Hello,

We are a toy and gift brand, and we'd like a walking wooden mammoth kit for our autumn range. The buyer, aged eight or over, builds it at the kitchen table, claps, and it roars and walks off. Kits like this sell on the moment when they first move, so head and tail should swing as it walks. We expect 20,000 a year, made for us under contract.

It should go together without glue, and with no tool but a small screwdriver. While it walks it must stay within 300 mm long, 150 mm wide and 180 mm high, and it should weigh under 400 g with cells. It runs on three AAA cells (4.5 V), like the rest of our range; the buyer supplies them. On a dry, hard floor it should cover a metre in half a minute.

Children will lean on it and hold it back. It must take a 30 N push down on its back, and a leg held while it runs must not break anything. EN 71 and EN 62115 apply: nobody should reach the cells without a tool, and a cell put in the wrong way round must do no harm. It is for indoor use only.

We aim for 15 euros a kit at the factory gate, without cells. The maker is a general toy workshop for wood and plastics. Its cutting dies don't take wood, and its laser leaves dark edges, which we don't want to see. Factory hands should assemble only what carries current or gears; the buyer does the rest.

Kind regards

**Design reasoning**

**What the brief comes down to**

I take y from trunk to tail, with y = 0 at the front legs, and heights from the floor. A metre in 30 s is 33 mm/s. I plan for 325 g with cells, or 3.19 N. Rubber on a dry floor grips at about 0.8, so the feet can push with at most 0.8 × 3.19 = 2.55 N before they slip. The other loads are 30 N on the back, which at worst lands on one leg, and a held leg.

**Making four legs, a head and a tail move from one motor**

| Option | Result |
|---|---|
| Side cranks on each leg | Two cross shafts 82 mm apart, joined by gears through the space for cells and motor; the head needs a further linkage |
| One motor for each pair of legs | Nothing keeps the pairs in step, and a second motor must be paid for |
| One crank that swings two upright-axis yokes | One motor; head and tail ride on the yokes |

The third wins, and the price aim settles it. The crank stands at y = 39 with a 9 mm throw. Its pin runs in a slot of each yoke's lever. It lies between the yokes' axes (y = 0 and 82), so they turn opposite ways and diagonal legs move together. The front yoke swings asin(9/39) = 13.3° each way, the hind one asin(9/43) = 12.1°.

**Getting a long step from a small swing**

At 32.5 mm from its axis, the front yoke moves a leg only ±7.5 mm. Legs fixed to the yoke would give a 15 mm step and, at 45 rpm, 2 × 15 × 0.75 = 22 mm/s: too slow. A 40 mm step would need 38° of swing, and the tusks would sweep some 210 mm.

So each leg is a lever. A post at its top slides in a hole of a deck 37.5 mm above the front yoke's neck, and the sole is 70 mm below. The foot moves 7.5 × 107.5/37.5 = 21.5 mm each way. The hind leg has 28 and 60 mm, and gives nearly the same. Allowing for play, I count on 40 mm, or 2 × 40 × 0.75 = 60 mm/s without slip.

**Making the feet grip one way**

Feet that only slide to and fro would shuffle on the spot. Lifting them needs a second motion at every leg. Instead, a pawl hangs between the two outer layers of each leg. Its rubber grip lies behind its pin, so it trails when the foot goes forward and jams when the foot goes back. A window in its toe keeps its weight behind the pin, so it drops by itself. Two keys through the shin stop it at −14° and 6°.

In mid-stroke the front pawl jams if friction exceeds 11/27 = 0.4, the hind one at 12/19.4 = 0.62. At 0.8, rubber passes there on a clean floor; what a leg needs when it leans, at the ends of its stroke, must still be worked out. Dust or polish will make the hind feet slip first.

**Torque from three small cells**

| Axis | Needs at most | Gets |
|---|---|---|
| Crank | 2.55 N × 28 mm = 71 mN·m | 73 rated; clutch slips at about 100 |
| Front yoke | 2.55 N × 32.5 mm × 2.87 = 0.24 N·m | 8.1 N × 30 mm = 0.24 |
| Hind yoke | 2.55 N × 32.5 mm × 3.14 = 0.26 N·m | 8.1 N × 34 mm = 0.28 |

The 28 mm is the front foot's travel per radian of the crank in mid-stroke, 9/30 × 32.5 × 2.87. The needs assume that one yoke does all the pushing; shared between both, the crank needs about 58 mN·m. Legs are driven through the yokes, and pawls by weight and floor friction. Friction of wood on wood comes on top and can use up the 2 mN·m of margin; before release it must be worked out against the torque at which the clutch slips.

A 130-size brushed motor gives 0.7 mN·m. A pinion and crown wheel, then three spur stages, reduce it 3.2 × 3.3 × 3.3 × 4.6 = 160 to 1. At 65% that is 73 mN·m. A worm with one spur stage has fewer wheels, but at about 40% it gives 45 mN·m, less than walking needs.

For the held leg, four 45° dogs on the crank carry the output wheel under a spring. The spring gives 3.75 N/mm × 5.3 mm = 20 N as the dogs lift. At a mean radius of 3.2 mm and friction of 0.2 they slip at 20 × 3.2 × 1.2/0.8 = 96 mN·m. Dry, I estimate 170, still below the 220 at which the motor stalls.

**A body that a child can lean on**

The front yoke's pin is a cross of two plates. It turns in 10.8 mm holes of the chest bracket and the shoulder deck, and the shoulder plate bears on its top. A push on the hump therefore goes down the pin into the front legs. At the rear, the side walls rest on the hind yoke.

The most stressed place I find is the hind yoke's flat neck, 6 × 3 mm. With all 30 N on one leg it sees 30 × 2.9/9 = 10 MPa. In 2 mm sheet it would be about 18. Plywood takes some 30 MPa along its face grain but far less across it, so that piece must be nested with the grain across the animal.

Motor and cells sit behind the front feet, at y = 65 to 90 and around 65, to balance the overhanging head.

**85 wooden pieces with one cutter**

All the wood is 3 mm sheet, so one slot width of 2.9 mm serves nearly every joint and holds by its 0.1 mm squeeze, if the sheet is sanded to thickness: plywood as sold varies by more. Dies and laser are ruled out, so the pieces are routed. A 1.5 mm cutter can't leave a square inside corner, so those corners get reliefs of 0.8 mm radius. Legs go on without fasteners: each passes its yoke's head sideways, then turns a quarter turn.

| Pieces | Material | Process |
|---|---|---|
| 85 body, leg and head pieces | plywood | routed |
| 7 case parts | ABS | injection moulded, with draft |
| 5 gears | acetal (POM) | injection moulded |
| Crank | PA6, which slides well on the acetal wheel | injection moulded |
| 4 cell contacts | stainless spring steel 301, nickel plated | stamped and bent |
| 4 toe grips | rubber | die cut |
| Output shaft | steel C10C, zinc plated | cold headed |
| Clutch spring | spring steel | coiled |
| Control board | FR4 | placed and soldered |

At 20,000 a year, moulds pay for cases and gears. Motor, speaker, microphone, switch, fuse, gear pins, screws, nut, plugs and sockets are bought.

**Cells, sound and wires**

Three closed modules keep live parts from the buyer: gearbox, battery box and sound box. Each is 34.8 mm wide. Gearbox and battery box fit the 35 mm between the side walls, and the sound box the same gap between the stringers above. Two keyed plugs join them, and no lead crosses a moving joint. Both plugs have two poles, so a child can swap them until one gets a different socket. The battery lead is woven through an ear, and the motor lead takes a turn round a post, so a pull doesn't reach the solder.

At each plus end, shoulders 4.3 mm apart let only the cell's pip (3.8 mm at most) reach its contact, so a reversed cell stays off. A resettable fuse holds 0.4 A. The lid has one captive M2 screw.

**Building and mending it**

The factory closes the three modules. The buyer joins the front yoke, hangs the hind lever under the gearbox and presses on the right wall. The bracket, front yoke, battery box with floor, and left wall follow. Then come the legs, hip deck, sound box, shoulder, ribs, tail and head. Cells change from below. The gearbox and sound box open by screws; the battery box is welded and is replaced whole.

**Check against the brief**

- Size while walking: met; about 256 × 130 × 155 mm of the 300 × 150 × 180 allowed, tusks swinging, with a few millimetres of lift at each step.
- Mass: met by estimate, 317 g against 400 g, a little under the 325 g that I plan for.
- 4.5 V from three AAA: met.
- No glue, only a screwdriver: met for the buyer's work; whether an eight-year-old's hands can press the joints home is to be tested.
- Head and tail swing: met, 13° and 12°.
- A metre in 30 s: to be tested; 17 s of walking without slip, but in two runs if the timer allows 9 s for each.
- 30 N on the back: to be tested; 10 MPa at the hind neck.
- Held leg: to be tested. Near the ends of the stroke the crank's leverage on a foot rises, and the clutch may not limit the force; what necks, posts and levers then bear must be worked out first.
- Clap and roar: to be tested, with the controller's program.
- EN 71 and EN 62115: not met as long as the legs can pinch a finger (see below); the rest is to be tested. The cells' lid needs a screwdriver, and the shoulders keep a reversed cell off its contact.
- Factory assembles only what carries current or gears: met, the three modules.
- Dark edges: met by routing.
- 15 euros: not costed. One motor, one sheet thickness and joints without hardware serve it; routing time works against it, and must be measured for both the price and 20,000 kits a year.

Weak spots I accept: a timer, not in the model yet, is to end each walk, so the head can stop turned. The open body must stay dry. Still open: the slotted levers are quicker on one side of the stroke, so it may drift; how far must be tested over a metre.

One I don't accept: a leg can pinch a finger. Flank shields that ran down to the belly would be the worst place. The hind legs would pass them by an estimated 1.5 mm, a gap that opens by 2 × 32.5 × 9/43 = 14 mm on the back stroke and then closes just where the crank's leverage rises, so the clutch may not spare a child's finger. The front legs would close on the same shields from ahead, to 30 − 14 − 7.5 = 8.5 mm (shield's edge, leg's edge and swing), so the shields couldn't simply move forward. They therefore end 3.5 mm under the hip deck, just enough wood to hold its tabs, and need no belly ribs. Their front edges stay some 12 mm clear of the front legs.

The hip deck itself still pinches. Ahead of each hind leg's top, at y = 70, the gap under it closes from about 86.5 − 75.5 = 11 mm on the back stroke to 86.5 − 84 = 2.5 mm on the forward one. Behind the leg's top, at y = 94, it closes from about 86.5 − 76.5 = 10 mm on the forward stroke to 86.5 − 84.5 = 2 mm on the back one. The shields' rear ends are little better: at y = 65 the forward stroke leaves about 86 − 82 = 4 mm under them. The front legs' tops pinch under the shoulder plate too: at y = 9 the gap closes from about 106 − 91 = 15 mm on the forward stroke to 106 − 100 = 6 mm on the back one. Ahead, at y = −8, it closes to about 106 − 102 = 4 mm on the forward stroke. Before release, lower leg tops or guards over all these gaps must be worked out; the model has neither. The front legs also close on the deck's arms, from about 27 − 10 = 17 mm to 27 − 19 = 8 mm, so the arms must be cut back or guarded too. Whether any leg can trap a finger against the side walls must then be tested.

design.py (build123d, millimetres) builds the pieces and their assembly, and ends with product, the parts list, where each made piece names the folder of its shop programs. Its other words: bodies: what moves as one, the first standing still; joins: how the copies of a body hold; joints: a tree, each at 0 in the pose drawn; flexible: thin and springy; stops: copies that meet at the end of a range; loops: pins that close a linkage; couples: gears, screws, belts and cables; cables: drawn only; order: each copy with the way it comes from, and how far; show: about six seconds of the product at work; along: threaded on before the wire is fixed; yearly: how many are made in a year; spec: the ratings, loads, sizes and flows of such a product; drives: what moves each axis; balances: it walks, flies, swims or balances. Part 1 of 3:

FILE: design.py
"""Walking kit: press-fit plywood round a gearbox (M1), a battery box (M2) and a sound box (M3).

x runs to the animal's left, y from trunk to tail. A crank under the gearbox swings two yokes about upright
axes, one each way. The yokes swing the legs about their posts, and a pawl in each foot grips on the back
stroke. The head rides on the front yoke and the tail on the hind one.
"""
from math import acos, atan2, cos, degrees, hypot, pi, radians, sin, sqrt, tan

from build123d import *


# ---------------------------------------------------------------- plywood joints
PLY = 3
TIGHT = 0.1  # slots and mortises are this much under the thickness that the sheet is sanded to
SLOT = PLY - TIGHT
RELIEF_R = 0.8  # a 1.5 cutter clears each square inside corner
PEG_W = 6  # a flat peg turns in a round hole
PEG_HOLE = 7.2
UP, DOWN, FORWARD, BACK = 90, -90, 180, 0  # the way a slot opens
SIDES = (1, -1)  # left, right

# ---------------------------------------------------------------- axes
HIND_Y = 82  # hind yoke; the front yoke is at y = 0
CRANK_Y = 39
THROW = 9  # swings the head 13 degrees each way
CRANK_PIN_D = 5
LEG_X = 32.5  # middle layer of a leg, at its yoke
FRONT_AXIS_Z = 70
HIND_AXIS_Z = 60
SPLAY = 4.5  # the feet stand wider than the posts

# ---------------------------------------------------------------- body
WALL_X = 19
FLANK_X = 33.5
RIB_Y = (12.7, 42.7, 65.8, 86.8)
FLOOR_Z, FLOOR_FRONT = 52.8, 12
FRONT_LEVER_Z = 56.2
BRACKET_Z = 77.4
KINGPIN_W, KINGPIN_HOLE, NOSE_R = 10, 10.8, 9  # the front yoke's cross-shaped pin, and the noses of bracket and shoulder deck round it
KING_SEAT_Z, KING_FOOT_Y, KING_FOOT_Z, THRUST_PLAY = 68, (5.5, 11), 53.5, 0.1
HIP_DECK_Z = 88
SHOULDER_DECK_Z = 104.5
SHOULDER_PLATE_Z = SHOULDER_DECK_Z + PLY
RUMP_Y = 97.5
RUMP_BELLY_Y = 94
HIND_LEVER_GAP = (HIND_AXIS_Z - 2, HIND_AXIS_Z + 1.7)  # the body rests on the hind lever by the upper edge of this gap
WALL_IN, WALL_OUT = WALL_X - PLY / 2, WALL_X + PLY / 2
FLANK_IN = FLANK_X - PLY / 2
HIP_UNDER, HIP_TOP = HIP_DECK_Z - PLY / 2, HIP_DECK_Z + PLY / 2
SHOULDER_UNDER, SHOULDER_TOP = SHOULDER_DECK_Z - PLY / 2, SHOULDER_DECK_Z + PLY / 2
KINGPIN_ROOT = BRACKET_Z - PLY / 2 - THRUST_PLAY
KINGPIN_TOP = SHOULDER_TOP - THRUST_PLAY  # the shoulder plate bears on it, so a hand on the hump goes straight down the pin
FRONT_POST_X = LEG_X - (SHOULDER_PLATE_Z - FRONT_AXIS_Z) * tan(radians(SPLAY))
HIND_POST_X = LEG_X - (HIP_DECK_Z - HIND_AXIS_Z) * tan(radians(SPLAY))
POST_W, POST_HOLE = 7.5, 9.5
# Tabs: where their middle lies, and their length.
FLOOR_TAB_Y, FLOOR_TAB, FLOOR_TAB_OUT = 27, 22, 2
BRACKET_TAB_Y, BRACKET_TAB = 17.5, 14
WALL_SHOULDER_TAB_Y, WALL_HIP_TAB_Y, STRINGER_TAB_Y, DECK_TAB = 26, 58, 75, 10
FLANK_SHOULDER_TAB_Y, FLANK_HIP_TAB_Y, FLANK_TAB = 32, 54, 7
SHOULDER_KEY_Y, SHOULDER_KEY, SHOULDER_KEY_TOP = 5, 6, 115.5  # the stringers bear on their heads
LEVER_TAB_X, LEVER_TAB, LEVER_SHOULDER_X = 10, 7, 18
NECK_TAB_Z, NECK_TAB = 66.5, 9
# Heights at which crossing slots meet.
STRINGER_SEAT_Z = (124, 117, 106, 98)
SPINE_SEAT_Z = (137, 128)
FLANK_SEAT_Z = (94, 101)
RUMP_SEAT_Z = 69
TAIL_SEAT_Y = 104
LEVER_ARM_W = 13
LEVER_SLOT_W = CRANK_PIN_D + 0.4
LEAD_WAY, FLOOR_WAY_AT, BRACKET_WAY_X = (5, 7), (-12, 19.5), -7  # openings that pass the battery lead's plug
HIP_ARM_X, HIP_ARM_Y = 26, 27  # the hip deck reaches forward outside the side walls

# ---------------------------------------------------------------- legs (along y from the yoke, and height)
PAWL_PLAY = 0.6  # added between a leg's outer and inner plates
LAYER_INNER, LAYER_OUTER, LAYER_PAWL = -PLY, PLY + PAWL_PLAY, PAWL_PLAY / 2
STACK = 3 * PLY + PAWL_PLAY
SOLE = 0.15  # the splay lowers the inner plate's edge by this
OPENING_D = 22  # lets the leg turn on over the yoke's shoulder
YOKE_SHOULDER = 16
FLOAT = 0.8  # as its yoke swings, the post draws a leg in along its neck by this
YOKE_TIP = 6.5  # from the middle layer to the tip of the yoke's head
FRONT_HEAD, HIND_HEAD, NECK_PLAY = 10, 13, 0.3
NECK_IN, NECK_OUT = -PLY / 2 - NECK_PLAY - FLOAT, PLY / 2 + NECK_PLAY
WASHER_D, WASHER_SEAT = 20, FRONT_HEAD + 0.4  # the front necks stand upright, so a washer keeps each leg square to its yoke
FRONT_PAWL_AT, HIND_PAWL_AT = (-10.5, 27.5), (-12.5, 19.5)
FRONT_GRIP_Y, HIND_GRIP_Y = 0.5, -0.5
FRONT_KEYS, HIND_KEYS, POST_KEY = ((0, 89), (-6, 54)), ((0, 76), (-6, 44)), 10  # above and below the yoke
PAWL_PIN, PAWL_PIN_SHOULDER, PAWL_HOLE, PAWL_HOLE_BEHIND = 9, 14, 14.7, 4  # shoulder and hole
SHIN_BEHIND, SHIN_SLOT, SHIN_HEAD_H, SHIN_HEAD_T = 10.5, 13, 11, 4
PAWL_RANGE = (-14, 6)
GRIP_SOLE, GRIP_TOP, GRIP_H, GRIP_R, GRIP_SQUEEZE = 6, 9, 7, 1.5, 0.25  # a dovetail
GRIP_T = 2  # squeezed, it swells to 2.3 and stays inside the pawl's faces

# ---------------------------------------------------------------- head
SKULL_X = 12.5
CHEEK_AT, LEAN = (-54.5, 100), 16  # face, cheek and jaw plates lean back together, and are measured up from here
FACE_AHEAD, JAW_BEHIND = 10.1, 7.2
FACE_SEAT, CHEEK_SEAT, JAW_SEAT = 4, 30, -3
BROW_AT, BROW_LEAN, BROW_SEAT = (-53.5, 128), -6, 12
EYE_AT, EYE_SLANT, EYE_SEAT = (18.5, -5), 14, 14
TUSK_AT, TUSK_SLANT, TUSK_SEAT = (10, -14), -27.5, -7
EAR_Y, EAR_Z, EAR_SWEEP, EAR_TAB = -38, 126, 25, 16
SHELF_Z, SHELF_SEAT_Y = 80.8, -17
TRUNK_Y, LINK_X, LINK_PEG = -61, 4.2, 5
LINK_PEG_Z = (77.4, 62, 43.5, 30.5)
TRUNK_TAB_Z, TRUNK_TAB, TRUNK_SEAT_Z = 53, 8, 25
TRUNK_FRONT, TRUNK_BACK = TRUNK_Y - PLY / 2, TRUNK_Y + PLY / 2

# ---------------------------------------------------------------- mouldings
WALL = 1.5
DRAFT, CORE_DRAFT = 1, 0.6  # walls; ribs and cores
CASE_W, CASE_R = 34.8, 4.7
CORNER_X = CASE_W / 2 - CASE_R
BOSS_D, PILOT_D, SCREW_CLEAR, WELL_D, WELL_FLOOR = 6.9, 1.8, 2.4, 4.7, 2.2
LUG, LUG_OUT, LEAD_IN = 8, 3, 0.5
SCREW_D, SCREW_L, PILOT_DEPTH = 2.2, 6.5, 5.5
RIB, END_PLAY = 1.2, 0.2
SPIGOT_D, SPIGOT_H = 4, 1  # on the screw bosses; they locate one half of a case on the other

# ---------------------------------------------------------------- gearbox M1
GEARBOX_Y = (25, 95)
GEARBOX_Z = (65, 86.4)
MOTOR_X, MOTOR_Y, MOTOR_Z = -4.5, 65, 77.2  # the can's front; the case splits at this height
GEARBOX_LUGS_Y = (33, 80)
GEARBOX_SCREWS = [(-CORNER_X, GEARBOX_Y[0] + CASE_R), (CORNER_X, GEARBOX_Y[0] + CASE_R), (CORNER_X, 68), (CORNER_X, GEARBOX_Y[1] - CASE_R)]
MOTOR_LEAD_AT, MOTOR_LEAD_HOLE = (10.5, 75.5), 4
LEAD_POST_AT, LEAD_POST_D = (11.4, 82), 3.6  # the motor's lead takes a turn round it
MOTOR_D, MOTOR_FLATS, MOTOR_L, MOTOR_CAP, MOTOR_TAGS = 20.1, 15.1, 25, 5, 3  # size 130
MOTOR_BOSS_D, MOTOR_BOSS_H, MOTOR_SHAFT_D, MOTOR_SHAFT_L, MOTOR_TAG_X = 6.1, 1.6, 2, 9, 6.6
SADDLES_Y = (70, 82)
MODULE, PRESSURE, SHIFT, BACKLASH = 0.5, 20, 0.35, 0.08  # pinions are shifted out, wheels in
PINION_TEETH, CROWN_TEETH, WHEEL_TEETH, OUTPUT_TEETH = 10, 32, 33, 46  # 3.2 x 3.3 x 3.3 x 4.6 = 160 to 1
STAGE = MODULE * (PINION_TEETH + WHEEL_TEETH) / 2
LAST_STAGE = MODULE * (PINION_TEETH + OUTPUT_TEETH) / 2
PIN_A = (MOTOR_X, CRANK_Y + sqrt(LAST_STAGE**2 - MOTOR_X**2))  # crown wheel over third gear
PIN_B_SWING = radians(5)
PIN_B = (MOTOR_X + STAGE * cos(PIN_B_SWING), PIN_A[1] + STAGE * sin(PIN_B_SWING))  # second gear
PIN_D, PIN_L, GEAR_BORE, PIN_BOSS_D = 2, 20, 2.12, 4.6
PIN_Z, PIN_PAD = GEARBOX_Z[0], 0.8  # a pad under the floor closes each pin's seat
THIRD_Z, THIRD_PINION_H, THIRD_WHEEL_H = 67.6, 4.3, 1.7
SECOND_Z, SECOND_PINION_H, SECOND_WHEEL_H = 71.6, 2.2, 2
CROWN_Z, CROWN_DISC, CROWN_PINION_H = 81.7, 1.3, 6.7  # its back, which is on top
CROWN_R = (7.7, 8.8)
CROWN_TIP = 2.25  # from the motor's axis
PINION_AT, PINION_L = 6.8, 3.6  # from the crown wheel's axis
DIMPLE_D, DIMPLE_H, STUB_D, STUB_H = 3, 0.6, 1.2, 0.5  # each wheel's gate is sunk, so that its stub touches nothing
WHEEL_GATE_R, OUTPUT_GATE_R = 4.8, 8
CRANK_Z, CRANK_D, CRANK_T, JOURNAL_D, CRANK_PIN_L = 62, 23.4, 2.7, 8.6, 7.1
HIP_PEG_D, HIP_PEG_END, HIP_GUSSET_L = 6.8, 58, 15  # the hind lever turns on it
OUTPUT_Z, OUTPUT_H, OUTPUT_HUB_D, OUTPUT_HUB_H = 68, 2.8, 5, 2.5
DOGS, DOG_W, DOG_H, DOG_FLANK = 4, 2.2, 0.7, 45  # under 20 N the clutch slips at 0.1 N m greased and 0.17 dry; the motor stalls at 0.22
SHAFT_D, SHAFT_L, SHAFT_CHAMFER, KNURL_L, COLLAR_D, COLLAR_T = 3, 22.4, 0.3, 5.5, 6.8, 1.2
SPRING_D, SPRING_WIRE, SPRING_L, SPRING_FREE, SPRING_COILS = 6.8, 0.8, 10, 14.6, 5
COLLAR_Z = OUTPUT_Z + OUTPUT_H + SPRING_L
SHAFT_Z = CRANK_Z  # pressed in until it is flush

# ---------------------------------------------------------------- battery box M2
BATTERY_Y = (29.6, 91.4)
BATTERY_RIM, BATTERY_SPLIT, BATTERY_TOP, BATTERY_WALL, BATTERY_DRAFT, BATTERY_R = 40.6, 49.9, 53, 1.3, 0.6, 2
BATTERY_LUGS_Y = (52, 68)
KEEL_Z, KEEL_END = (46, BATTERY_TOP), 98.5  # the rump belly former sits on this fin, which shows behind it
BAY_Y = (39.8, 90)
CELL_D, CELL_L, CELL_PITCH, CELL_Z = 10.3, 44.3, 10.6, 47.3  # IEC R03 (AAA)
CELL_Y = sum(BAY_Y) / 2
CELLS = [(-CELL_PITCH, 1), (0, -1), (CELL_PITCH, 1)]  # x, and the way its plus pole points along y
LEDGE_TOP, LEDGE_END, LEDGE_SIDE = BATTERY_SPLIT + 1, 2.3, 0.8  # round the cells; its ends save the leaves from being crushed
SHOULDER_GAP, SHOULDER_OUT, SHOULDER_Z = 4.3, (1.2, 4.1), 45.3  # at each plus end; only the pip (3.8 at most) passes them and reaches the leaf
KEEPER_OVER, KEEPER_W, KEEPER_OUT, KEEPER_Z = 1, 2.7, (0.6, 1.6), 44.6  # lips over the edges of the minus end contact; they end above the lid's ribs
COVER_T, COVER_LIP, MARK_W, MARK_L, MARK_LINE, MARK_H = 1.2, 0.8, 6, 34, 0.8, 0.3
LID_T, LID_RIB_H = 1.4, 2.2
LID_Z = BATTERY_RIM + LID_T  # it lies flush inside the walls, and leaves no edge to pry at
TONGUE_W, TONGUE_L, TONGUE_T = 4, 3.7, 1
SWITCH_FLOOR = LID_Z + 1
SWITCH_L, SWITCH_W, SWITCH_H, SWITCH_PITCH, SWITCH_TRAVEL, SWITCH_LEVER, SWITCH_TAG_L = 12.7, 6.9, 8, 4.7, 4, (4, 3, 4), 1.7
FUSE_D, FUSE_T, FUSE_PITCH, FUSE_LEAD_D, FUSE_LEAD_L = 7.4, 3.1, 5.1, 0.5, 6.1
FUSE_Z = SWITCH_FLOOR + FUSE_D / 2
SWITCH_AT, LID_SCREW_AT, FUSE_AT = (-9.5, 34.6), (0, 34.6), (6.9, 32.7)  # in a shut room ahead of the cells
LID_SCREW_D, LID_SCREW_L, LID_HEAD_D, LID_HEAD_H, LID_NECK_D, LID_NECK_L = 2, 5, 3.5, 1.3, 1.4, 3  # M2
LID_HOLE, LID_SINK = 1.7, 0.5  # the thread is run through this hole once, and then can't fall back out
NUT_AF, NUT_H, NUT_Z, NUT_BLOCK_W, NUT_BLOCK_Z = 4, 1.6, 44.2, 6, 47  # ISO 4032 M2
STRIP, CONTACT_W, CONTACT_R, CONTACT_Z = 0.2, 8, 0.5, 43.3
CONTACT_H = BATTERY_SPLIT - CONTACT_Z
BEND_R, LEAF_FOLD, LEAF_L, LEAF_ANGLE, LEAF_FREE = 0.8, 0.3, 5.4, 83, 9  # 1.3 N on the shortest cell, 4.3 N on the longest
LEAF_W, LEAF_TIP_W, LEAF_TIP_L = 6, 3.8, 4
TAG_W, TAG_NECK, TAG_L, TAG_HOLE, TAG_BEND = 2.6, 0.5, 2.5, 1, 50
EAR_HOLES, EAR_HOLE = ((0, 27), (-5.5, 27)), 2.2  # the battery lead is woven through these
WIRE_D = 0.8

# ---------------------------------------------------------------- sound box M3
SOUND_Y = (45, 85)
SOUND_Z = (HIP_TOP, 117)
SOUND_SPLIT = 102.5
SOUND_PEGS, SOUND_PEG_D = ((-9, 52), (-9, 78)), 4
SOUND_SCREWS = [(side * CORNER_X, SOUND_Y[1] - CASE_R) for side in SIDES]
SPEAKER_Y, SPEAKER_Z, SPEAKER_D, SPEAKER_OPEN = 61.3, 114.5, 28, 24
MIC_Y, MIC_Z, MIC_D, MIC_H, MIC_PITCH = 79.7, 112.6, 6, 2.7, 2.2
DISH_Y, DISH_D, DISH_H, MIC_HOLE = 78.5, 9, 0.6, 1.8
GRILLE_SLOT, GRILLE_PITCH, GRILLE_SLOTS = 2, 3.6, 6
BOARD_W, BOARD_L, BOARD_T, BOARD_Y, BOARD_Z = 28, 27, 1.6, 61, 96
BOARD_HOLES = ((-10.5, 10), (10.5, 10))
SOCKET_X, SOCKET_W, SOCKET_L, SOCKET_H = 7, 5.9, 7.6, 4.8  # JST PH, side entry
SOCKET_Y = SOUND_Y[0] + 0.6  # its mouth
SOCKET_PITCH, SOCKET_PIN_BACK, SOCKET_HOLE, PLUG_OUT = 2, 6.25, 0.75, 2
SOCKET_PIN_Y = SOCKET_Y + SOCKET_PIN_BACK - BOARD_Y
TOP_POLES, TOP_PIN_Y, TOP_PIN_UP, TOP_SOCKET_L, TOP_SOCKET_T = 4, 10.6, 2.95, 6, 4.5  # JST PH, top entry, for speaker and microphone


# ================================================================ sketch helpers
def outline(*runs):
    """A face through points: a list of points is a smooth curve, and all else is joined by straight lines."""
    runs = [run if isinstance(run, list) else [run] for run in runs]
    edges = []
    for run, following in zip(runs, runs[1:] + runs[:1]):
        if len(run) > 2:
            edges.append(Edge.make_spline([Vector(p) for p in run]))
        elif len(run) == 2:
            edges.append(Edge.make_line(*run))
        if run[-1] != following[0]:
            edges.append(Edge.make_line(run[-1], following[0]))
    face = Face(Wire(edges))
    return face if face.normal_at().Z > 0 else -face


def both_sides(*runs):
    """A symmetric face from its right half; a curve that starts or ends on the middle runs smoothly across it."""
    right = [run if isinstance(run, list) else [run] for run in runs]
    left = [[(-x, y) for x, y in run[::-1]] for run in right[::-1]]
    if right[-1][-1][0] == 0:
        right[-1] = right[-1] + left.pop(0)[1:]
    if right[0][0][0] == 0:
        right[0] = left.pop()[:-1] + right[0]
    return outline(*right, *left)


def cut_slot(seat, way, length=60):
    """A slot for a crossing plate, from its seat out through the edge."""
    with Locations(Location(seat, way)):
        Rectangle(length, SLOT, align=(Align.MIN, Align.CENTER), mode=Mode.SUBTRACT)


def cut_mortises(places, length, way=0):
    """Tight holes for tabs of that length."""
    with Locations(*[Location(place, way) for place in places]):
        Rectangle(length - TIGHT, SLOT, mode=Mode.SUBTRACT)


def cut_round_mortises(places, length, way=0):
    """Tight holes with round ends, into which the corners of a tab of that length bite."""
    with Locations(*[Location(place, way) for place in places]):
        SlotCenterToCenter(length - 0.7, SLOT, mode=Mode.SUBTRACT)


def add_tabs(roots, width, way, length=PLY):
    """Tabs that stand out from an edge, with their tips rounded as a lead-in."""
    with Locations(*[Location(root, way) for root in roots]):
        RectangleRounded(2 * length, width, 0.6)


def relieve_corners(sketch):
    """Clears out each square inside corner, so that the piece that meets it can seat."""
    face, centres = sketch.faces()[0], []
    lines = face.edges().filter_by(GeomType.LINE)
    for corner in map(Vector, face.vertices()):
        ways = [(line @ 0.5 - corner).normalized() for line in lines if min((line @ end - corner).length for end in (0, 1)) < 1e-5]
        if len(ways) == 2 and abs(ways[0].dot(ways[1])) < 0.3 and not face.is_inside(corner + (ways[0] + ways[1]) * 0.1):
            centres.append(corner + (ways[0] + ways[1]).normalized() * (RELIEF_R - 0.03))
    if centres:
        with Locations(*centres):
            Circle(RELIEF_R, mode=Mode.SUBTRACT)


def leaning(up, behind=0, origin=CHEEK_AT, lean=LEAN):
    """(y, z) of a point on a leaning cross plate of the head."""
    a = radians(lean)
    return origin[0] + up * sin(a) + behind * cos(a), origin[1] + up * cos(a) - behind * sin(a)


def slanting(origin, slant, along):
    """The point so far along a slanted slot of the cheek plate."""
    return origin[0] + along * sin(radians(slant)), origin[1] + along * cos(radians(slant))


def mirrored(x, y):
    return [(side * x, y) for side in SIDES]


# ================================================================ body
def make_side_wall():
    lever_low, lever_high = HIND_LEVER_GAP
    belly_end = RUMP_BELLY_Y - PLY / 2
    with BuildPart() as wall:
        with BuildSketch() as plate:
            add(outline((7.5, SHOULDER_UNDER), (41, SHOULDER_UNDER), (41, HIP_UNDER), [(102, HIP_UNDER), (106, 84), (107, 77), (106.5, 67), (103, lever_high)],
                        (66, lever_high), (66, lever_low), (belly_end, lever_low), [(belly_end, 50), (80, 43), (62, 39), (46, 39), (30, 41), (14, 46), (7.5, 52)]))
            add_tabs([(WALL_SHOULDER_TAB_Y, SHOULDER_UNDER), (WALL_HIP_TAB_Y, HIP_UNDER)], DECK_TAB, UP)
            cut_slot((RUMP_Y, RUMP_SEAT_Z), UP)
            cut_mortises([(FLOOR_TAB_Y, FLOOR_Z)], FLOOR_TAB)
            cut_mortises([(BRACKET_TAB_Y, BRACKET_Z)], BRACKET_TAB)
            cut_mortises([(y, MOTOR_Z - PLY / 2) for y in GEARBOX_LUGS_Y] + [(y, BATTERY_SPLIT) for y in BATTERY_LUGS_Y], LUG + 0.3)
            relieve_corners(plate)
        extrude(amount=PLY / 2, both=True)
    return wall.part


def make_floor():
    """Keeps the front yoke in when the toy is lifted. Its tabs run back past the battery box's front."""
    back, tip = BATTERY_Y[0] - 0.3, WALL_OUT + FLOOR_TAB_OUT
    start, end = FLOOR_TAB_Y - FLOOR_TAB / 2, FLOOR_TAB_Y + FLOOR_TAB / 2
    with BuildPart() as floor:
        with BuildSketch() as plate:
            add(both_sides((WALL_IN, FLOOR_FRONT), (WALL_IN, start), (tip, start), (tip, end), (WALL_IN, end), (WALL_IN, back)))
            fillet([corner for corner in plate.vertices() if abs(corner.X) > WALL_OUT], 0.6)
            with Locations((EAR_HOLES[1][0] / 2, back)):  # room over the battery box's ear
                RectangleRounded(2 * EAR_HOLE - EAR_HOLES[1][0], 2 * (back - EAR_HOLES[0][1] + EAR_HOLE / 2), 1.2, mode=Mode.SUBTRACT)
            with Locations(FLOOR_WAY_AT):
                RectangleRounded(*LEAD_WAY, 1, mode=Mode.SUBTRACT)
            relieve_corners(plate)
        extrude(amount=PLY / 2, both=True)
    return floor.part


def make_chest_bracket():  # the front yoke's lower bearing
    with BuildPart() as bracket:
        with BuildSketch() as plate:
            add(both_sides((NOSE_R, 0), [(NOSE_R, 2), (10.5, 5.5), (14, 7.3), (WALL_IN, 8)], (WALL_IN, BRACKET_TAB_Y + BRACKET_TAB / 2)))
            Circle(NOSE_R)
            add_tabs(mirrored(WALL_IN, BRACKET_TAB_Y), BRACKET_TAB, BACK)
            Circle(KINGPIN_HOLE / 2, mode=Mode.SUBTRACT)
            with Locations((BRACKET_WAY_X, BRACKET_TAB_Y + BRACKET_TAB / 2)):
                RectangleRounded(LEAD_WAY[1], 2 * LEAD_WAY[0], 1, mode=Mode.SUBTRACT)
            relieve_corners(plate)
        extrude(amount=PLY / 2, both=True)
    return bracket.part


def make_hip_deck():
    front, beside = SOUND_Y[0] - 0.5, WALL_OUT + 0.2
    with BuildPart() as deck:
        with BuildSketch() as plate:
            add(both_sides((beside, front), [(beside, HIP_ARM_Y), (23.5, HIP_ARM_Y + 0.8), (25.4, HIP_ARM_Y + 3.5), (HIP_ARM_X, HIP_ARM_Y + 8)], (HIP_ARM_X, front), (FLANK_IN, front), (FLANK_IN, 73.5),
                           [(35, 73.5), (38, 77), (38.7, 83), (37, 90.5), (32, 97.5), (24.5, 103), (13, 107.5), (0, 109)]))
            add_tabs(mirrored(FLANK_IN, FLANK_HIP_TAB_Y), FLANK_TAB, BACK)
            cut_mortises(mirrored(WALL_X, WALL_HIP_TAB_Y) + mirrored(WALL_X, STRINGER_TAB_Y), DECK_TAB, UP)
            with Locations(*mirrored(HIND_POST_X, HIND_Y)):
                Circle(POST_HOLE / 2, mode=Mode.SUBTRACT)
            with Locations(*SOUND_PEGS):
                Circle((SOUND_PEG_D - TIGHT) / 2, mode=Mode.SUBTRACT)
            with Locations((MOTOR_LEAD_AT[0], front)):  # channel for the motor's lead
                SlotCenterToCenter(2 * (MOTOR_LEAD_AT[1] - front), MOTOR_LEAD_HOLE, rotation=90, mode=Mode.SUBTRACT)
            relieve_corners(plate)
        extrude(amount=PLY / 2, both=True)
    return deck.part


def make_shoulder_deck():
    with BuildPart() as deck:
        with BuildSketch() as plate:
            add(both_sides([(0, -NOSE_R), (5.5, -7.3), (9.5, -3.3), (14, -1.5)], [(21, -1.5), (23.5, 1), (24, 6), (27, 9.5), (31, 11.5), (FLANK_IN, 15)], (FLANK_IN, RIB_Y[1] - PLY / 2 - 0.2)))
            Circle(KINGPIN_HOLE / 2, mode=Mode.SUBTRACT)  # the front yoke's upper bearing
            add_tabs(mirrored(FLANK_IN, FLANK_SHOULDER_TAB_Y), FLANK_TAB, BACK)
            cut_mortises(mirrored(WALL_X, WALL_SHOULDER_TAB_Y), DECK_TAB, UP)
            cut_mortises(mirrored(WALL_X, SHOULDER_KEY_Y), SHOULDER_KEY, UP)
            relieve_corners(plate)
        extrude(amount=PLY / 2, both=True)
    return deck.part


def make_shoulder_plate():
    with BuildPart() as shoulder:
        with BuildSketch() as plate:
            add(both_sides([(0, -9), (7, -7.5), (13, -5), (19, -5.5), (25, -8.3), (31, -9), (37, -6), (39.3, 0), (37.5, 6), (32, 9.7), (26, 11)]))
            with Locations(*mirrored(FRONT_POST_X, 0)):
                Circle(POST_HOLE / 2, mode=Mode.SUBTRACT)
            cut_mortises(mirrored(WALL_X, SHOULDER_KEY_Y), SHOULDER_KEY, UP)
            relieve_corners(plate)
        extrude(amount=PLY / 2, both=True)
    return shoulder.part


def make_shoulder_key():
    seat = SHOULDER_PLATE_Z + PLY / 2
    with BuildPart() as key:
        with BuildSketch() as plate:
            add(outline((-1.5, seat), (11, seat), (11, SHOULDER_KEY_TOP), (-1, SHOULDER_KEY_TOP)))
            add_tabs([(SHOULDER_KEY_Y, seat)], SHOULDER_KEY, DOWN, 2 * PLY)
            relieve_corners(plate)
        extrude(amount=PLY / 2, both=True)
    return key.part


def make_rump_former():
    low = HIND_AXIS_Z + 2
    with BuildPart() as former:
        with BuildSketch() as plate:
            add(both_sides([(23.3, low), (22.9, 66), (22.3, 74), (21.8, 81), (21.5, HIP_UNDER)]))
            for seat in mirrored(WALL_X, RUMP_SEAT_Z):
                cut_slot(seat, DOWN)
            with Locations((0, HIP_UNDER)):
                RectangleRounded(5.5, 23, 1.5, mode=Mode.SUBTRACT)
            relieve_corners(plate)
        extrude(amount=PLY / 2, both=True)
    return former.part


def make_rump_belly_former():
    with BuildPart() as former:
        with BuildSketch() as plate:
            add(both_sides([(0, 43), (9, 44), (17, 48), (22.5, 53.5), (24.5, HIND_LEVER_GAP[0])]))
            cut_mortises([(0, sum(KEEL_Z) / 2)], KEEL_Z[1] - KEEL_Z[0], UP)
            relieve_corners(plate)
        extrude(amount=PLY / 2, both=True)
    return former.part


def make_flank_shield():
    """It ends just under the hip deck, and its front edge stands back, so that the front leg leaves a finger room."""
    low = HIP_UNDER - 3.5  # wood enough to hold the deck's tab
    with BuildPart() as shield:
        with BuildSketch() as plate:
            add(outline([(42, 117.5), (50, 116.7), (60, 114), (69, 110), (75.5, 106), (78, 100), (75.5, 93.5), (67.5, 87.5), (58, low)],
                        [(38, low), (35, 88), (31, 94), (27, 99.5), (24.3, 105), (25.3, 111), (30, 115.3), (36, 117.3), (42, 117.5)]))
            for y, seat in zip(RIB_Y[1:3], FLANK_SEAT_Z):
                cut_slot((y, seat), UP)
            cut_round_mortises([(FLANK_SHOULDER_TAB_Y, SHOULDER_DECK_Z), (FLANK_HIP_TAB_Y, HIP_DECK_Z)], FLANK_TAB)
            relieve_corners(plate)
        extrude(amount=PLY / 2, both=True)
    return shield.part


def make_hump_rib():
    with BuildPart() as rib:
        with BuildSketch() as plate:
            add(both_sides([(0, 153.7), (5, 152.6), (11, 149.8), (19, 147.5), (27, 141.5), (31.5, 132), (33, 120), (32, 112.5), (29, 109.5)], [(13, 109.5), (12.5, 119), (10, 123.5), (6, 125)]))
            cut_slot((0, SPINE_SEAT_Z[0]), DOWN)
            for seat in mirrored(WALL_X, STRINGER_SEAT_Z[0]):
                cut_slot(seat, DOWN)
            relieve_corners(plate)
        extrude(amount=PLY / 2, both=True)
    return rib.part


def make_flank_rib():
    with BuildPart() as rib:
        with BuildSketch() as plate:
            add(both_sides([(0, 140), (6, 138.8), (12, 135.2), (20, 131.5), (30, 125), (38, 116.5), (44, 104), (47, 91), (47.5, 85)], [(28, 85), (25.5, 96), (23.5, SHOULDER_TOP)]))
            cut_slot((0, SPINE_SEAT_Z[1]), DOWN)
            for seat in mirrored(WALL_X, STRINGER_SEAT_Z[1]) + mirrored(FLANK_X, FLANK_SEAT_Z[0]):
                cut_slot(seat, DOWN)
            relieve_corners(plate)
        extrude(amount=PLY / 2, both=True)
    return rib.part


def make_loin_rib():
    with BuildPart() as rib:
        with BuildSketch() as plate:
            add(both_sides([(0, 131.7), (12, 130), (24, 124.5), (34, 116), (40, 106), (42.3, 97), (42, 92.7)], (WALL_IN + 0.2, 92.7), [(WALL_IN + 0.2, SOUND_Z[1] + 0.3), (9, 121.5), (0, 122.7)]))
            for seat in mirrored(WALL_X, STRINGER_SEAT_Z[2]) + mirrored(FLANK_X, FLANK_SEAT_Z[1]):
                cut_slot(seat, DOWN)
            relieve_corners(plate)
        extrude(amount=PLY / 2, both=True)
    return rib.part


def make_rump_rib():
    with BuildPart() as rib:
        with BuildSketch() as plate:
            add(both_sides([(0, 115.8), (10, 114.7), (18.5, 111), (24, 104), (26, 96), (25, HIP_TOP)]))
            for seat in mirrored(WALL_X, STRINGER_SEAT_Z[3]):
                cut_slot(seat, DOWN)
            relieve_corners(plate)
        extrude(amount=PLY / 2, both=True)
    return rib.part


def make_spine():
    end = RIB_Y[2] - PLY / 2
    with BuildPart() as spine:
        with BuildSketch() as plate:
            add(outline([(4.5, 119), (3.2, 125), (3.2, 137), (4.8, 146.5), (10.5, 151.3), (17, 149.7), (26, 143.5), (36, 138.7), (44, 136.7), (54, 132.7), (end, 128)], (end, 122.6), [(68, 122.6), (70, 121), (68.5, 119)]))
            for y, seat in zip(RIB_Y, SPINE_SEAT_Z):
                cut_slot((y, seat), UP)
            relieve_corners(plate)
        extrude(amount=PLY / 2, both=True)
    return spine.part


def make_stringer():
    with BuildPart() as stringer:
        with BuildSketch() as plate:
            add(outline([(-1, SHOULDER_KEY_TOP), (-0.8, 127), (2, 134.7), (9, 138.3), (16, 138), (24, 134), (31, 129.3), (37, 127.3), (44, 127.2), (52, 123), (58, 121), (66, 120), (74, 116), (80, 110.7), (86, 107.5), (93, 104), (99, 97), (101, HIP_TOP)],
                        (SOUND_Y[0] + 2, HIP_TOP), (SOUND_Y[0] + 2, SHOULDER_TOP), (11.3, SHOULDER_TOP), (11.3, SHOULDER_KEY_TOP)))
            add_tabs([(STRINGER_TAB_Y, HIP_TOP)], DECK_TAB, DOWN)
            for y, seat in zip(RIB_Y, STRINGER_SEAT_Z):
                cut_slot((y, seat), UP)
            relieve_corners(plate)
        extrude(amount=PLY / 2, both=True)
    return stringer.part


# ================================================================ yokes
def add_yoke_ends(height, slope, head, washer=False):
    """At each end a shoulder, the seat of a washer if it has one, a neck on which the leg swings, and a head that keeps the leg on."""
    ends = [Location((LEG_X, height), slope), Location((-LEG_X, height), 180 - slope)]
    with Locations(*ends):
        Rectangle(2 * PLY, PEG_W)
    with Locations(*[end * Pos(NECK_IN - PLY * washer - 4, 0) for end in ends]):
        RectangleRounded(8, YOKE_SHOULDER, 0.6)
    if washer:
        with Locations(*[end * Pos(NECK_IN - PLY, 0) for end in ends]):
            RectangleRounded(2 * PLY, WASHER_SEAT, 0.6)
    with Locations(*[end * Pos((NECK_OUT + YOKE_TIP) / 2, 0) for end in ends]):
        RectangleRounded(YOKE_TIP - NECK_OUT, head, 0.7)


def make_chest_beam():
    with BuildPart() as beam:
        with BuildSketch() as plate:
            add(both_sides([(0, 45.5), (10, 46.3), (19, 49.5), (25, 55.5), (26.7, 63)], (25.5, KINGPIN_ROOT)))
            add_yoke_ends(FRONT_AXIS_Z, SPLAY, FRONT_HEAD, washer=True)
            with Locations((0, KINGPIN_TOP)):
                RectangleRounded(KINGPIN_W, KINGPIN_TOP - KINGPIN_ROOT + 1, 0.6, align=(Align.CENTER, Align.MAX))
            cut_slot((0, KING_SEAT_Z), UP)
            cut_mortises(mirrored(LEVER_TAB_X, FRONT_LEVER_Z), LEVER_TAB)
            cut_mortises(mirrored(SKULL_X, NECK_TAB_Z), NECK_TAB, UP)
            relieve_corners(plate)
        extrude(amount=PLY / 2, both=True)
    return beam.part


def make_king_key():
    """Crosses the chest beam's pin, which then fills its holes both ways.
    Below, it straddles the beam: in front it ends the skull's line, and behind its foot stands in the front lever, whose tabs then can't pull out."""
    half, (toe, heel) = KINGPIN_W / 2, KING_FOOT_Y
    arch = FRONT_LEVER_Z + PLY
    with BuildPart() as key:
        with BuildSketch() as plate:
            add(outline((-half, KINGPIN_TOP), (half, KINGPIN_TOP), (half, KINGPIN_ROOT), (heel, KINGPIN_ROOT), (heel, KING_FOOT_Z), (toe, KING_FOOT_Z), (toe, arch), (0, arch),
                        [(0, 55.5), (-5, 56), (-NOSE_R, 57.3)], (-NOSE_R, KINGPIN_ROOT), (-half, KINGPIN_ROOT)))
            ends = plate.vertices().group_by(Axis.Y)
            fillet(ends[0] + ends[-1], 0.6)
            cut_slot((0, KING_SEAT_Z), DOWN)
            relieve_corners(plate)
        extrude(amount=PLY / 2, both=True)
    return key.part


def make_leg_washer():
    with BuildPart() as washer:
        with BuildSketch() as plate:
            Circle(WASHER_D / 2)
            cut_mortises([(0, 0)], WASHER_SEAT, UP)
            relieve_corners(plate)
        extrude(amount=PLY / 2, both=True)
    return washer.part


def cut_crank_slot():
    with Locations((0, CRANK_Y)):
        SlotCenterToCenter(2 * THROW + 1, LEVER_SLOT_W, rotation=90, mode=Mode.SUBTRACT)


def lever_tip(way):
    """Half the end of a lever round its slot; it narrows, to clear the side walls."""
    return [(x, CRANK_Y + way * (THROW + beyond)) for x, beyond in ((LEVER_ARM_W / 2, -6), (5.9, -0.5), (4, 4.2), (0, 6.2))]


def make_front_lever():
    foot_at, foot = (0, sum(KING_FOOT_Y) / 2), KING_FOOT_Y[1] - KING_FOOT_Y[0]
    with BuildPart() as lever:
        with BuildSketch() as plate:
            add(both_sides((LEVER_SHOULDER_X, PLY / 2), [(LEVER_SHOULDER_X, PLY), (14.8, 5.7), (10, 11), (7, 17), (LEVER_ARM_W / 2, 24)], lever_tip(1)))
            add_tabs(mirrored(LEVER_TAB_X, PLY / 2), LEVER_TAB, DOWN)
            cut_mortises([foot_at], foot, UP)
            with Locations(foot_at), GridLocations(0, foot - TIGHT - 2 * RELIEF_R, 1, 2):  # relieved sideways, so that the king key bears on the whole of each end
                SlotCenterToCenter(SLOT, 2 * RELIEF_R, mode=Mode.SUBTRACT)
            cut_crank_slot()
            relieve_corners(plate)
        extrude(amount=PLY / 2, both=True)
    return lever.part


def make_hind_lever():
    with BuildPart() as lever:
        with BuildSketch() as plate:
            add(both_sides(lever_tip(-1)[::-1], [(LEVER_ARM_W / 2, 56), (8, 65), (14, 71.5), (23, 74.5)], [(26, 89), (24, 97), (18, 103.7), (9, 107.3), (0, 108)]))
            add_yoke_ends(HIND_Y, 0, HIND_HEAD)
            with Locations((0, HIND_Y)):
                Circle(PEG_HOLE / 2, mode=Mode.SUBTRACT)
            cut_crank_slot()
            cut_slot((0, TAIL_SEAT_Y), UP)
            relieve_corners(plate)
        extrude(amount=PLY / 2, both=True)
    return lever.part


def make_tail():
    front, notch = RUMP_Y + 2.8, 110.3
    with BuildPart() as tail:
        with BuildSketch() as plate:
            add(outline((93, HIP_TOP + 0.8), [(93, 107), (96, 111), (103, 108.3), (110.5, 101), (115.5, 90), (116.7, 78), (115.3, 62), (113.3, 50), (113, 38), (114.5, 32), (111.7, 27.5), (110.3, 23)],
                        [(110.3, 23), (106, 27), (103.7, 34), (104.8, 43), (106.7, 48), (104.5, 49.7), (front, 48.5)], (front, 74), (notch, 74), (notch, HIP_TOP + 0.8)))
            cut_slot((TAIL_SEAT_Y, HIND_AXIS_Z), FORWARD)
            relieve_corners(plate)
        extrude(amount=PLY / 2, both=True)
    return tail.part


# ================================================================ legs
FRONT_LEG = ([(-22.5, 12), (-21, 18), (-20.5, 30), (-20.5, 45), (-19.5, 58), (-17, 68), (-15.7, 78), (-15.5, 88), (-14, 96), (-9, 100.6), (-1, 102), (7, 99.5), (13.5, 91), (15, 81), (14, 70), (10.5, 58), (7.4, 47), (7.2, 37), (9, 25), (10.5, 13), (10.2, 5), (7.5, 1.6)],
             [(7.5, 1.6), (3.5, 0.5), (-0.5, SOLE)], [(-1.5, SOLE), (-5.7, 3.9), (-10, 0.8)], [(-11, 0.9), (-14.5, 2.3), (-17, 6.5), (-19.7, 10), (-22.5, 12)])
HIND_LEG = ([(-27, 7), (-25.5, 13), (-23.7, 25), (-23.3, 38), (-21.5, 48), (-19.5, 60), (-18.7, 70), (-16, 78), (-9, 83), (1, 84.5), (10.5, 83), (16.3, 78.3), (18.5, 70), (16.5, 58), (12, 47), (8, 37), (6.7, 29), (8.3, 20), (10.8, 11), (11.5, 4.5), (9, 1.6)],
            [(9, 1.6), (3.5, 0.5), (-2.5, SOLE)], [(-3.5, SOLE), (-7.7, 3.9), (-12, 1.2)], [(-13, 1.4), (-19, 2.7), (-23, 4.7), (-27, 7)])


def cut_shin_slots(pawl_at):
    cut_round_mortises([pawl_at], PAWL_PIN, UP)
    cut_mortises([(pawl_at[0] + SHIN_BEHIND, pawl_at[1])], SHIN_SLOT, UP)


def make_front_outer_plate():
    with BuildPart() as leg:
        with BuildSketch() as plate:
            add(outline(*FRONT_LEG))
            with Locations((0, FRONT_AXIS_Z + 0.7)):
                SlotOverall(21, 8, rotation=90, mode=Mode.SUBTRACT)
            cut_shin_slots(FRONT_PAWL_AT)
            relieve_corners(plate)
        extrude(amount=PLY / 2, both=True)
    return leg.part


def make_hind_outer_plate():
    with BuildPart() as leg:
        with BuildSketch() as plate:
            add(outline(*HIND_LEG))
            with Locations((-0.5, HIND_AXIS_Z + 1.5)):
                SlotOverall(21.5, 10, mode=Mode.SUBTRACT)
            cut_shin_slots(HIND_PAWL_AT)
            relieve_corners(plate)
        extrude(amount=PLY / 2, both=True)
    return leg.part


def inner_plate(shape, axis_z, keys, pawl_at):
    with BuildPart() as leg:
        with BuildSketch() as plate:
            add(outline(*shape))
            with Locations((0, axis_z)):
                Circle(OPENING_D / 2, mode=Mode.SUBTRACT)
            cut_mortises(keys, POST_KEY)
            cut_shin_slots(pawl_at)
            relieve_corners(plate)
        extrude(amount=PLY / 2, both=True)
    return leg.part


def make_front_inner_plate():
    return inner_plate(FRONT_LEG, FRONT_AXIS_Z, FRONT_KEYS, FRONT_PAWL_AT)


def make_hind_inner_plate():
    return inner_plate(HIND_LEG, HIND_AXIS_Z, HIND_KEYS, HIND_PAWL_AT)


def post_plate(axis_z, keys, top, head, head_way):
    """Swings on the yoke's neck, which it passes a quarter turn round, and carries the post."""
    (_, key_z), low_key = keys
    with BuildPart() as post:
        with BuildSketch() as plate:
            add(both_sides([(0, axis_z - 13), (9, axis_z - 9.3), (12.7, axis_z), (11.5, key_z - 5), (8.5, key_z + 3.5), (POST_W / 2, key_z + 6.5)]))
            with Locations((low_key[0], low_key[1] + 4)):
                RectangleRounded(POST_KEY + 7, 18, 4)
            with Locations((0, top)):
                RectangleRounded(POST_W, top - key_z, 3, align=(Align.CENTER, Align.MAX))
            with Locations((0, axis_z)):
                Circle(PEG_HOLE / 2, mode=Mode.SUBTRACT)
                SlotCenterToCenter(head - 1, PLY + 0.5, rotation=head_way + 90, mode=Mode.SUBTRACT)
            cut_mortises(keys, POST_KEY)
            relieve_corners(plate)
        extrude(amount=PLY / 2, both=True)
    return post.part


def make_front_post_plate():
    return post_plate(FRONT_AXIS_Z, FRONT_KEYS, 115, FRONT_HEAD, UP)


def make_hind_post_plate():
    return post_plate(HIND_AXIS_Z, HIND_KEYS, 96, HIND_HEAD, BACK)


GRIP_CORNERS = [(-GRIP_SOLE / 2, 0), (GRIP_SOLE / 2, 0), (GRIP_TOP / 2, GRIP_H), (-GRIP_TOP / 2, GRIP_H)]


def grip_outline(less=0):
    with BuildSketch(mode=Mode.PRIVATE) as dovetail:
        Polygon(*GRIP_CORNERS, align=None)
        fillet(dovetail.vertices(), GRIP_R)
        if less:
            offset(amount=-less)
    return dovetail.sketch


def pawl(shape, window, pivot, grip_y):
    """Hangs on its pin. Its grip lies behind the pin: it trails when the foot goes forward, and jams when it goes back.
    A window in its toe leaves its weight well behind the pin, so that it drops by itself."""
    near, far = SHIN_BEHIND - PLY / 2, SHIN_BEHIND + PLY / 2
    corner = degrees(atan2(SHIN_SLOT / 2, near))
    low, high = -corner - PAWL_RANGE[1], corner - PAWL_RANGE[0]
    with BuildPart() as foot:
        with BuildSketch():
            add(outline(*shape))
            with BuildLine():  # the shin keys stop it at both ends of this window
                inner = CenterArc(pivot, near - 0.4, low, high - low)
                outer = CenterArc(pivot, hypot(far, SHIN_SLOT / 2) + 0.5, low, high - low)
                Line(inner @ 0, outer @ 0)
                Line(inner @ 1, outer @ 1)
            make_face(mode=Mode.SUBTRACT)
            with BuildSketch(mode=Mode.SUBTRACT) as eye:
                with Locations(pivot):
                    Circle(PAWL_HOLE / 2)
                split(bisect_by=Plane.YZ.offset(pivot[0] + PAWL_HOLE_BEHIND), keep=Keep.BOTTOM)
                fillet(eye.vertices().filter_by_position(Axis.X, pivot[0] + 1, pivot[0] + PAWL_HOLE), 1.5)
            with BuildSketch(mode=Mode.SUBTRACT) as toe:
                Polygon(*window, align=None)
                fillet(toe.vertices(), 1.5)
            with Locations((grip_y, SOLE)):
                add(grip_outline(GRIP_SQUEEZE), mode=Mode.SUBTRACT)
        extrude(amount=PLY / 2, both=True)
    return foot.part


def make_front_pawl():
    return pawl(([(-21, 11), (-20.5, 20), (-20.3, 31), (-18.5, 38.5), (-11, 41), (0, 41.3), (6, 37.5), (8, 28), (9.2, 18), (9.2, 10), (8.2, 5.3), (6.3, 2.9)], [(-8, 1.7), (-16, 2.4), (-23.5, 5.5)]),
                [(-18.3, 10.5), (-14.3, 5), (-7, 4.8), (-7, 17.5), (-17.8, 17.8)], FRONT_PAWL_AT, FRONT_GRIP_Y)


def make_hind_pawl():
    return pawl(([(-25.5, 8), (-24.3, 16), (-23.3, 25), (-20.5, 31.5), (-12, 33.3), (-2, 33.3), (4.5, 29.5), (7, 21), (8.2, 13), (7.8, 6.5), (5.3, 3.3)], [(-11, 1.8), (-19, 2.8), (-27, 4.8)]),
                [(-23.3, 6.5), (-18, 5.3), (-8, 4.5), (-8, 9.5), (-22, 11.5)], HIND_PAWL_AT, HIND_GRIP_Y)


def make_toe_grip():
    with BuildPart() as grip:
        extrude(grip_outline(), GRIP_T / 2, both=True)
    return grip.part


def make_pawl_pin():
    with BuildPart() as pin:
        with BuildSketch() as plate:
            RectangleRounded(STACK, PAWL_PIN, 0.6)
            Rectangle(PLY + PAWL_PLAY, PAWL_PIN_SHOULDER)  # keeps the leg's plates apart
            relieve_corners(plate)
        extrude(amount=PLY / 2, both=True)
    return pin.part


def make_post_key():
    with BuildPart() as key:
        with BuildSketch():
            RectangleRounded(2 * PLY, POST_KEY, 0.6)
        extrude(amount=PLY / 2, both=True)
    return key.part


def shin_head(way):
    face, tip = way * STACK / 2, way * (STACK / 2 + SHIN_HEAD_T)
    return outline((face, 0), [(tip, 0), (tip - way * 0.2, 5), (tip - way * 1.3, 9.3), (face + way * 0.8, SHIN_HEAD_H)], (face, SHIN_HEAD_H))


def make_shin_clip():
    """Hooks over both faces of the leg."""
    with BuildPart() as clip:
        with BuildSketch() as plate:
            Rectangle(STACK, SHIN_SLOT / 2, align=(Align.CENTER, Align.MIN))
            add([shin_head(way) for way in SIDES])
            relieve_corners(plate)
        extrude(amount=PLY / 2, both=True)
    return clip.part


def make_shin_wedge():
    """Fills the slot over the clip, so that the clip can't lift."""
    with BuildPart() as wedge:
        with BuildSketch() as plate:
            tip = -STACK / 2 - SHIN_HEAD_T
            add(outline((STACK / 2, 0), (STACK / 2, SHIN_SLOT / 2), [(tip + 2.5, SHIN_SLOT / 2), (tip + 0.4, 4.5), (tip, 0)]))
            add(shin_head(1))
            relieve_corners(plate)
        extrude(amount=PLY / 2, both=True)
    return wedge.part


# ================================================================ head
def cut_skull_slots():
    for seat, behind in ((FACE_SEAT, -FACE_AHEAD), (CHEEK_SEAT, 0), (JAW_SEAT, JAW_BEHIND)):
        cut_slot(leaning(seat, behind), DOWN - LEAN)
    cut_slot((SHELF_SEAT_Y, SHELF_Z), BACK)

def make_skull_centre():
    with BuildPart() as skull:
        with BuildSketch() as plate:
            add(outline((-70, 89.5), [(-73.7, 93.5), (-74, 104), (-72, 114), (-68, 122), (-64, 128), (-63, 134), (-63.3, 143), (-61.7, 149.7), (-57.5, 152.7), (-50, 155), (-42, 154.7), (-34, 151.3), (-27, 143.5), (-21, 132)],
                        [(-21, 132), (-13, 139.5), (-5, 145.3), (0, 145), (1.5, 141)], (1.5, 110.5), (-12, 110.5), (-12, 102), (-NOSE_R - 0.5, 101),
                        [(-NOSE_R - 0.5, 57.5), (-13, 59.5), (-19, 67), (-25, 76), (-33, 81.5), (-46, 84), (-58, 86.5), (-67, 88.5)]))
            cut_skull_slots()
            cut_slot(leaning(BROW_SEAT, 0, BROW_AT, BROW_LEAN), UP - BROW_LEAN)
            relieve_corners(plate)
        extrude(amount=PLY / 2, both=True)
    return skull.part


def make_skull_side():
    sweep = radians(EAR_SWEEP)
    with BuildPart() as skull:
        with BuildSketch() as plate:
            add(outline([(-66, 101.5), (-69, 103.7), (-69.7, 111), (-66.5, 119), (-60.5, 127), (-56.7, 133), (-56, 140), (-55, 147), (-50, 153), (-43.5, 154.7), (-36, 152), (-28, 145), (-20, 135), (-14.3, 126), (-13, 117), (-15, 110.5)],
                        [(-26, 110.5), (-30, 108), (-31.5, 103.5), (-29, 100.5), (-21, 102.7), (-10.5, 104), (-5, 101.5), (-2.3, 94), (-PLY / 2, 85)],
                        [(-PLY / 2, 53.5), (-6, 56), (-14, 67), (-22, 77.5), (-28, 81.3), (-35, 81.7), (-44, 84.5), (-52, 88.5), (-60, 93), (-64, 99)]))
            add_tabs([(-PLY / 2, NECK_TAB_Z)], NECK_TAB, BACK)
            cut_skull_slots()
            with Locations((EAR_Y, EAR_Z)):  # wide enough for the ear to stand swept back
                Rectangle(PLY / cos(sweep) + PLY * tan(sweep) - TIGHT, EAR_TAB - TIGHT, mode=Mode.SUBTRACT)
            relieve_corners(plate)
        extrude(amount=PLY / 2, both=True)
    return skull.part


def make_brow_plate():
    with BuildPart() as brow:
        with BuildSketch() as plate:
            add(both_sides([(0, 26.3), (5.5, 25), (9.5, 21), (10.8, 15)], (10.8, -0.3)))
            cut_slot((0, BROW_SEAT), DOWN)
            relieve_corners(plate)
        extrude(amount=PLY / 2, both=True)
    return brow.part


def cut_slots_for_skull(seat):
    for x in (-SKULL_X, 0, SKULL_X):
        cut_slot((x, seat), UP)


def make_face_plate():
    with BuildPart() as face:
        with BuildSketch() as plate:
            add(both_sides([(0, -21.3), (7, -19.5), (11.5, -13.5), (14.5, -7), (19.5, -3), (21.7, 2), (21, 7)], (SKULL_X, 9), (SKULL_X - 1, 25.3)))
            cut_slots_for_skull(FACE_SEAT)
            relieve_corners(plate)
        extrude(amount=PLY / 2, both=True)
    return face.part


def cut_slanted_slots(origin, slant, seat, way):
    x, up = slanting(origin, slant, seat)
    for side in SIDES:
        cut_slot((side * x, up), way - side * slant)


def make_cheek_plate():
    lean = radians(LEAN)
    with BuildPart() as cheek:
        with BuildSketch() as plate:
            add(both_sides([(0, 55), (9, 54), (16, 51.7), (22.5, 49.5)], [(22.5, 49.5), (24, 46), (22, 38), (21.7, 29), (24.5, 22.7)], [(29.7, 22), (30.7, 14), (29, 5), (24.5, -3), (21.3, -6.7)],
                           [(21.3, -6.7), (22.3, -13), (24.7, -20), (24, -23.5), (20.3, -26.5)], (15.5, -29), [(13.3, -27), (11.3, -26.7), (9.5, -29.7)]))
            cut_slots_for_skull(CHEEK_SEAT)
            cut_slanted_slots(EYE_AT, EYE_SLANT, EYE_SEAT, UP)
            cut_slanted_slots(TUSK_AT, TUSK_SLANT, TUSK_SEAT, DOWN)
            cut_mortises(mirrored(LINK_X, (LINK_PEG_Z[0] - CHEEK_AT[1]) / cos(lean)), LINK_PEG / cos(lean) + PLY * tan(lean), UP)
            relieve_corners(plate)
        extrude(amount=PLY / 2, both=True)
    return cheek.part


def make_jaw_plate():
    with BuildPart() as jaw:
        with BuildSketch() as plate:
            add(both_sides([(20, 8), (23.5, 5), (23.5, -2), (25, -10), (28, -18), (27.5, -22), (23.5, -26.7)], [(18.5, -29), (13, -26), (6, -22), (0, -21)]))
            cut_slots_for_skull(JAW_SEAT)
            cut_slanted_slots(TUSK_AT, TUSK_SLANT, TUSK_SEAT, DOWN)
            relieve_corners(plate)
        extrude(amount=PLY / 2, both=True)
    return jaw.part


def make_eye_plate():
    with BuildPart() as eye:
        with BuildSketch() as plate:
            add(outline([(-7, -1), (-7.8, 7), (-8.3, 13.7), (-14, 16.8), (-19, 20), (-20.3, 23.5), (-18.5, 29), (-16, 35.3), (-17, 38.3), (-19.3, 41), (-16, 44.7), (-9, 46), (-1.5, 43.7), (5, 37.5), (8.5, 29), (8, 21), (5.3, 14.5), (5, 6), (4.5, -1)]))
            with Locations((-12.7, 25.4)):
                Ellipse(2.3, 3.8, mode=Mode.SUBTRACT)
            cut_slot((0, EYE_SEAT), DOWN)
            relieve_corners(plate)
        extrude(amount=PLY / 2, both=True)
    return eye.part


def make_ear():
    sweep = radians(EAR_SWEEP)
    root = PLY / 2 * (1 / cos(sweep) + tan(sweep))  # where its rear edge meets the skull
    with BuildPart() as ear:
        with BuildSketch() as plate:
            add(outline([(root, 16.5), (15, 16), (28, 14.7), (33, 13.3), (34.3, 9), (32.3, 1), (27.5, -7), (19, -14), (9, -18), (root, -18.5)]))
            add_tabs([(root, 0)], EAR_TAB, FORWARD, 2 * root + 1)
            relieve_corners(plate)
        extrude(amount=PLY / 2, both=True)
    return ear.part


def make_tusk():
    with BuildPart() as tusk:
        with BuildSketch() as plate:
            add(outline([(-8, -16), (-8, -23), (-10.3, -33), (-16, -41.3), (-26, -48), (-38.8, -50.5), (-50, -48.3), (-58.2, -42.3), (-63, -34), (-63.5, -25), (-60.5, -16.5), (-54.8, -10), (-48, -6.5)],
                        [(-48, -6.5), (-46.5, -4.5), (-48.5, -3)],
                        [(-48.5, -3), (-55.3, -5), (-62, -10.3), (-68, -19.3), (-70.7, -30), (-69.3, -41), (-64, -49.3), (-55.3, -55.7), (-42.7, -59), (-28, -58.4), (-14.5, -53.5), (-3, -45), (6, -34), (10.5, -24), (12, -18)],
                        [(12, -18), (14.7, -15), (15, -8), (13, -4)], (-7, -1.5), [(-8.7, -3.5), (-9.3, -11), (-8, -16)]))
            for behind in (0, JAW_BEHIND):
                cut_slot((behind, TUSK_SEAT), UP)
            relieve_corners(plate)
        extrude(amount=PLY / 2, both=True)
    return tusk.part


def make_neck_shelf():
    with BuildPart() as shelf:
        with BuildSketch() as plate:
            add(both_sides([(0, -27), (10, -26), (17, -21.5), (21, -13), (22, -3)]))
            for x in (-SKULL_X, 0, SKULL_X):
                cut_slot((x, SHELF_SEAT_Y), DOWN)
            Circle(KINGPIN_HOLE / 2 + 0.5, mode=Mode.SUBTRACT)  # clears the king key
            relieve_corners(plate)
        extrude(amount=PLY / 2, both=True)
    return shelf.part


def make_upper_trunk_plate():
    with BuildPart() as trunk:
        with BuildSketch() as plate:
            add(both_sides([(8.5, 70), (9.5, 62), (9.5, 48), (9, 38.5)]))
            cut_mortises([place for z in LINK_PEG_Z[1:3] for place in mirrored(LINK_X, z)], LINK_PEG, UP)
            cut_mortises([(0, TRUNK_TAB_Z)], TRUNK_TAB, UP)
            relieve_corners(plate)
        extrude(amount=PLY / 2, both=True)
    return trunk.part


def make_lower_trunk_plate():
    with BuildPart() as trunk:
        with BuildSketch() as plate:
            add(both_sides([(9, 36.5), (9.5, 30), (8.8, 23), (6.5, 19.3)]))
            cut_mortises(mirrored(LINK_X, LINK_PEG_Z[3]), LINK_PEG, UP)
            cut_slot((0, TRUNK_SEAT_Z), DOWN)
            relieve_corners(plate)
        extrude(amount=PLY / 2, both=True)
    return trunk.part


def make_upper_trunk_link():
    with BuildPart() as link:
        with BuildSketch() as plate:
            add(outline([(TRUNK_FRONT, 58), (-68, 58.3), (-72.3, 62), (-73.3, 70), (-72.3, 77), (-68.5, 79.8), (-63.5, 79.8)], [(-63.5, 75), (-66, 72.5), (-66, 68), (TRUNK_FRONT, 66)]))
            add_tabs([(TRUNK_FRONT, z) for z in LINK_PEG_Z[:2]], LINK_PEG, BACK, PLY + 1)
            relieve_corners(plate)
        extrude(amount=PLY / 2, both=True)
    return link.part
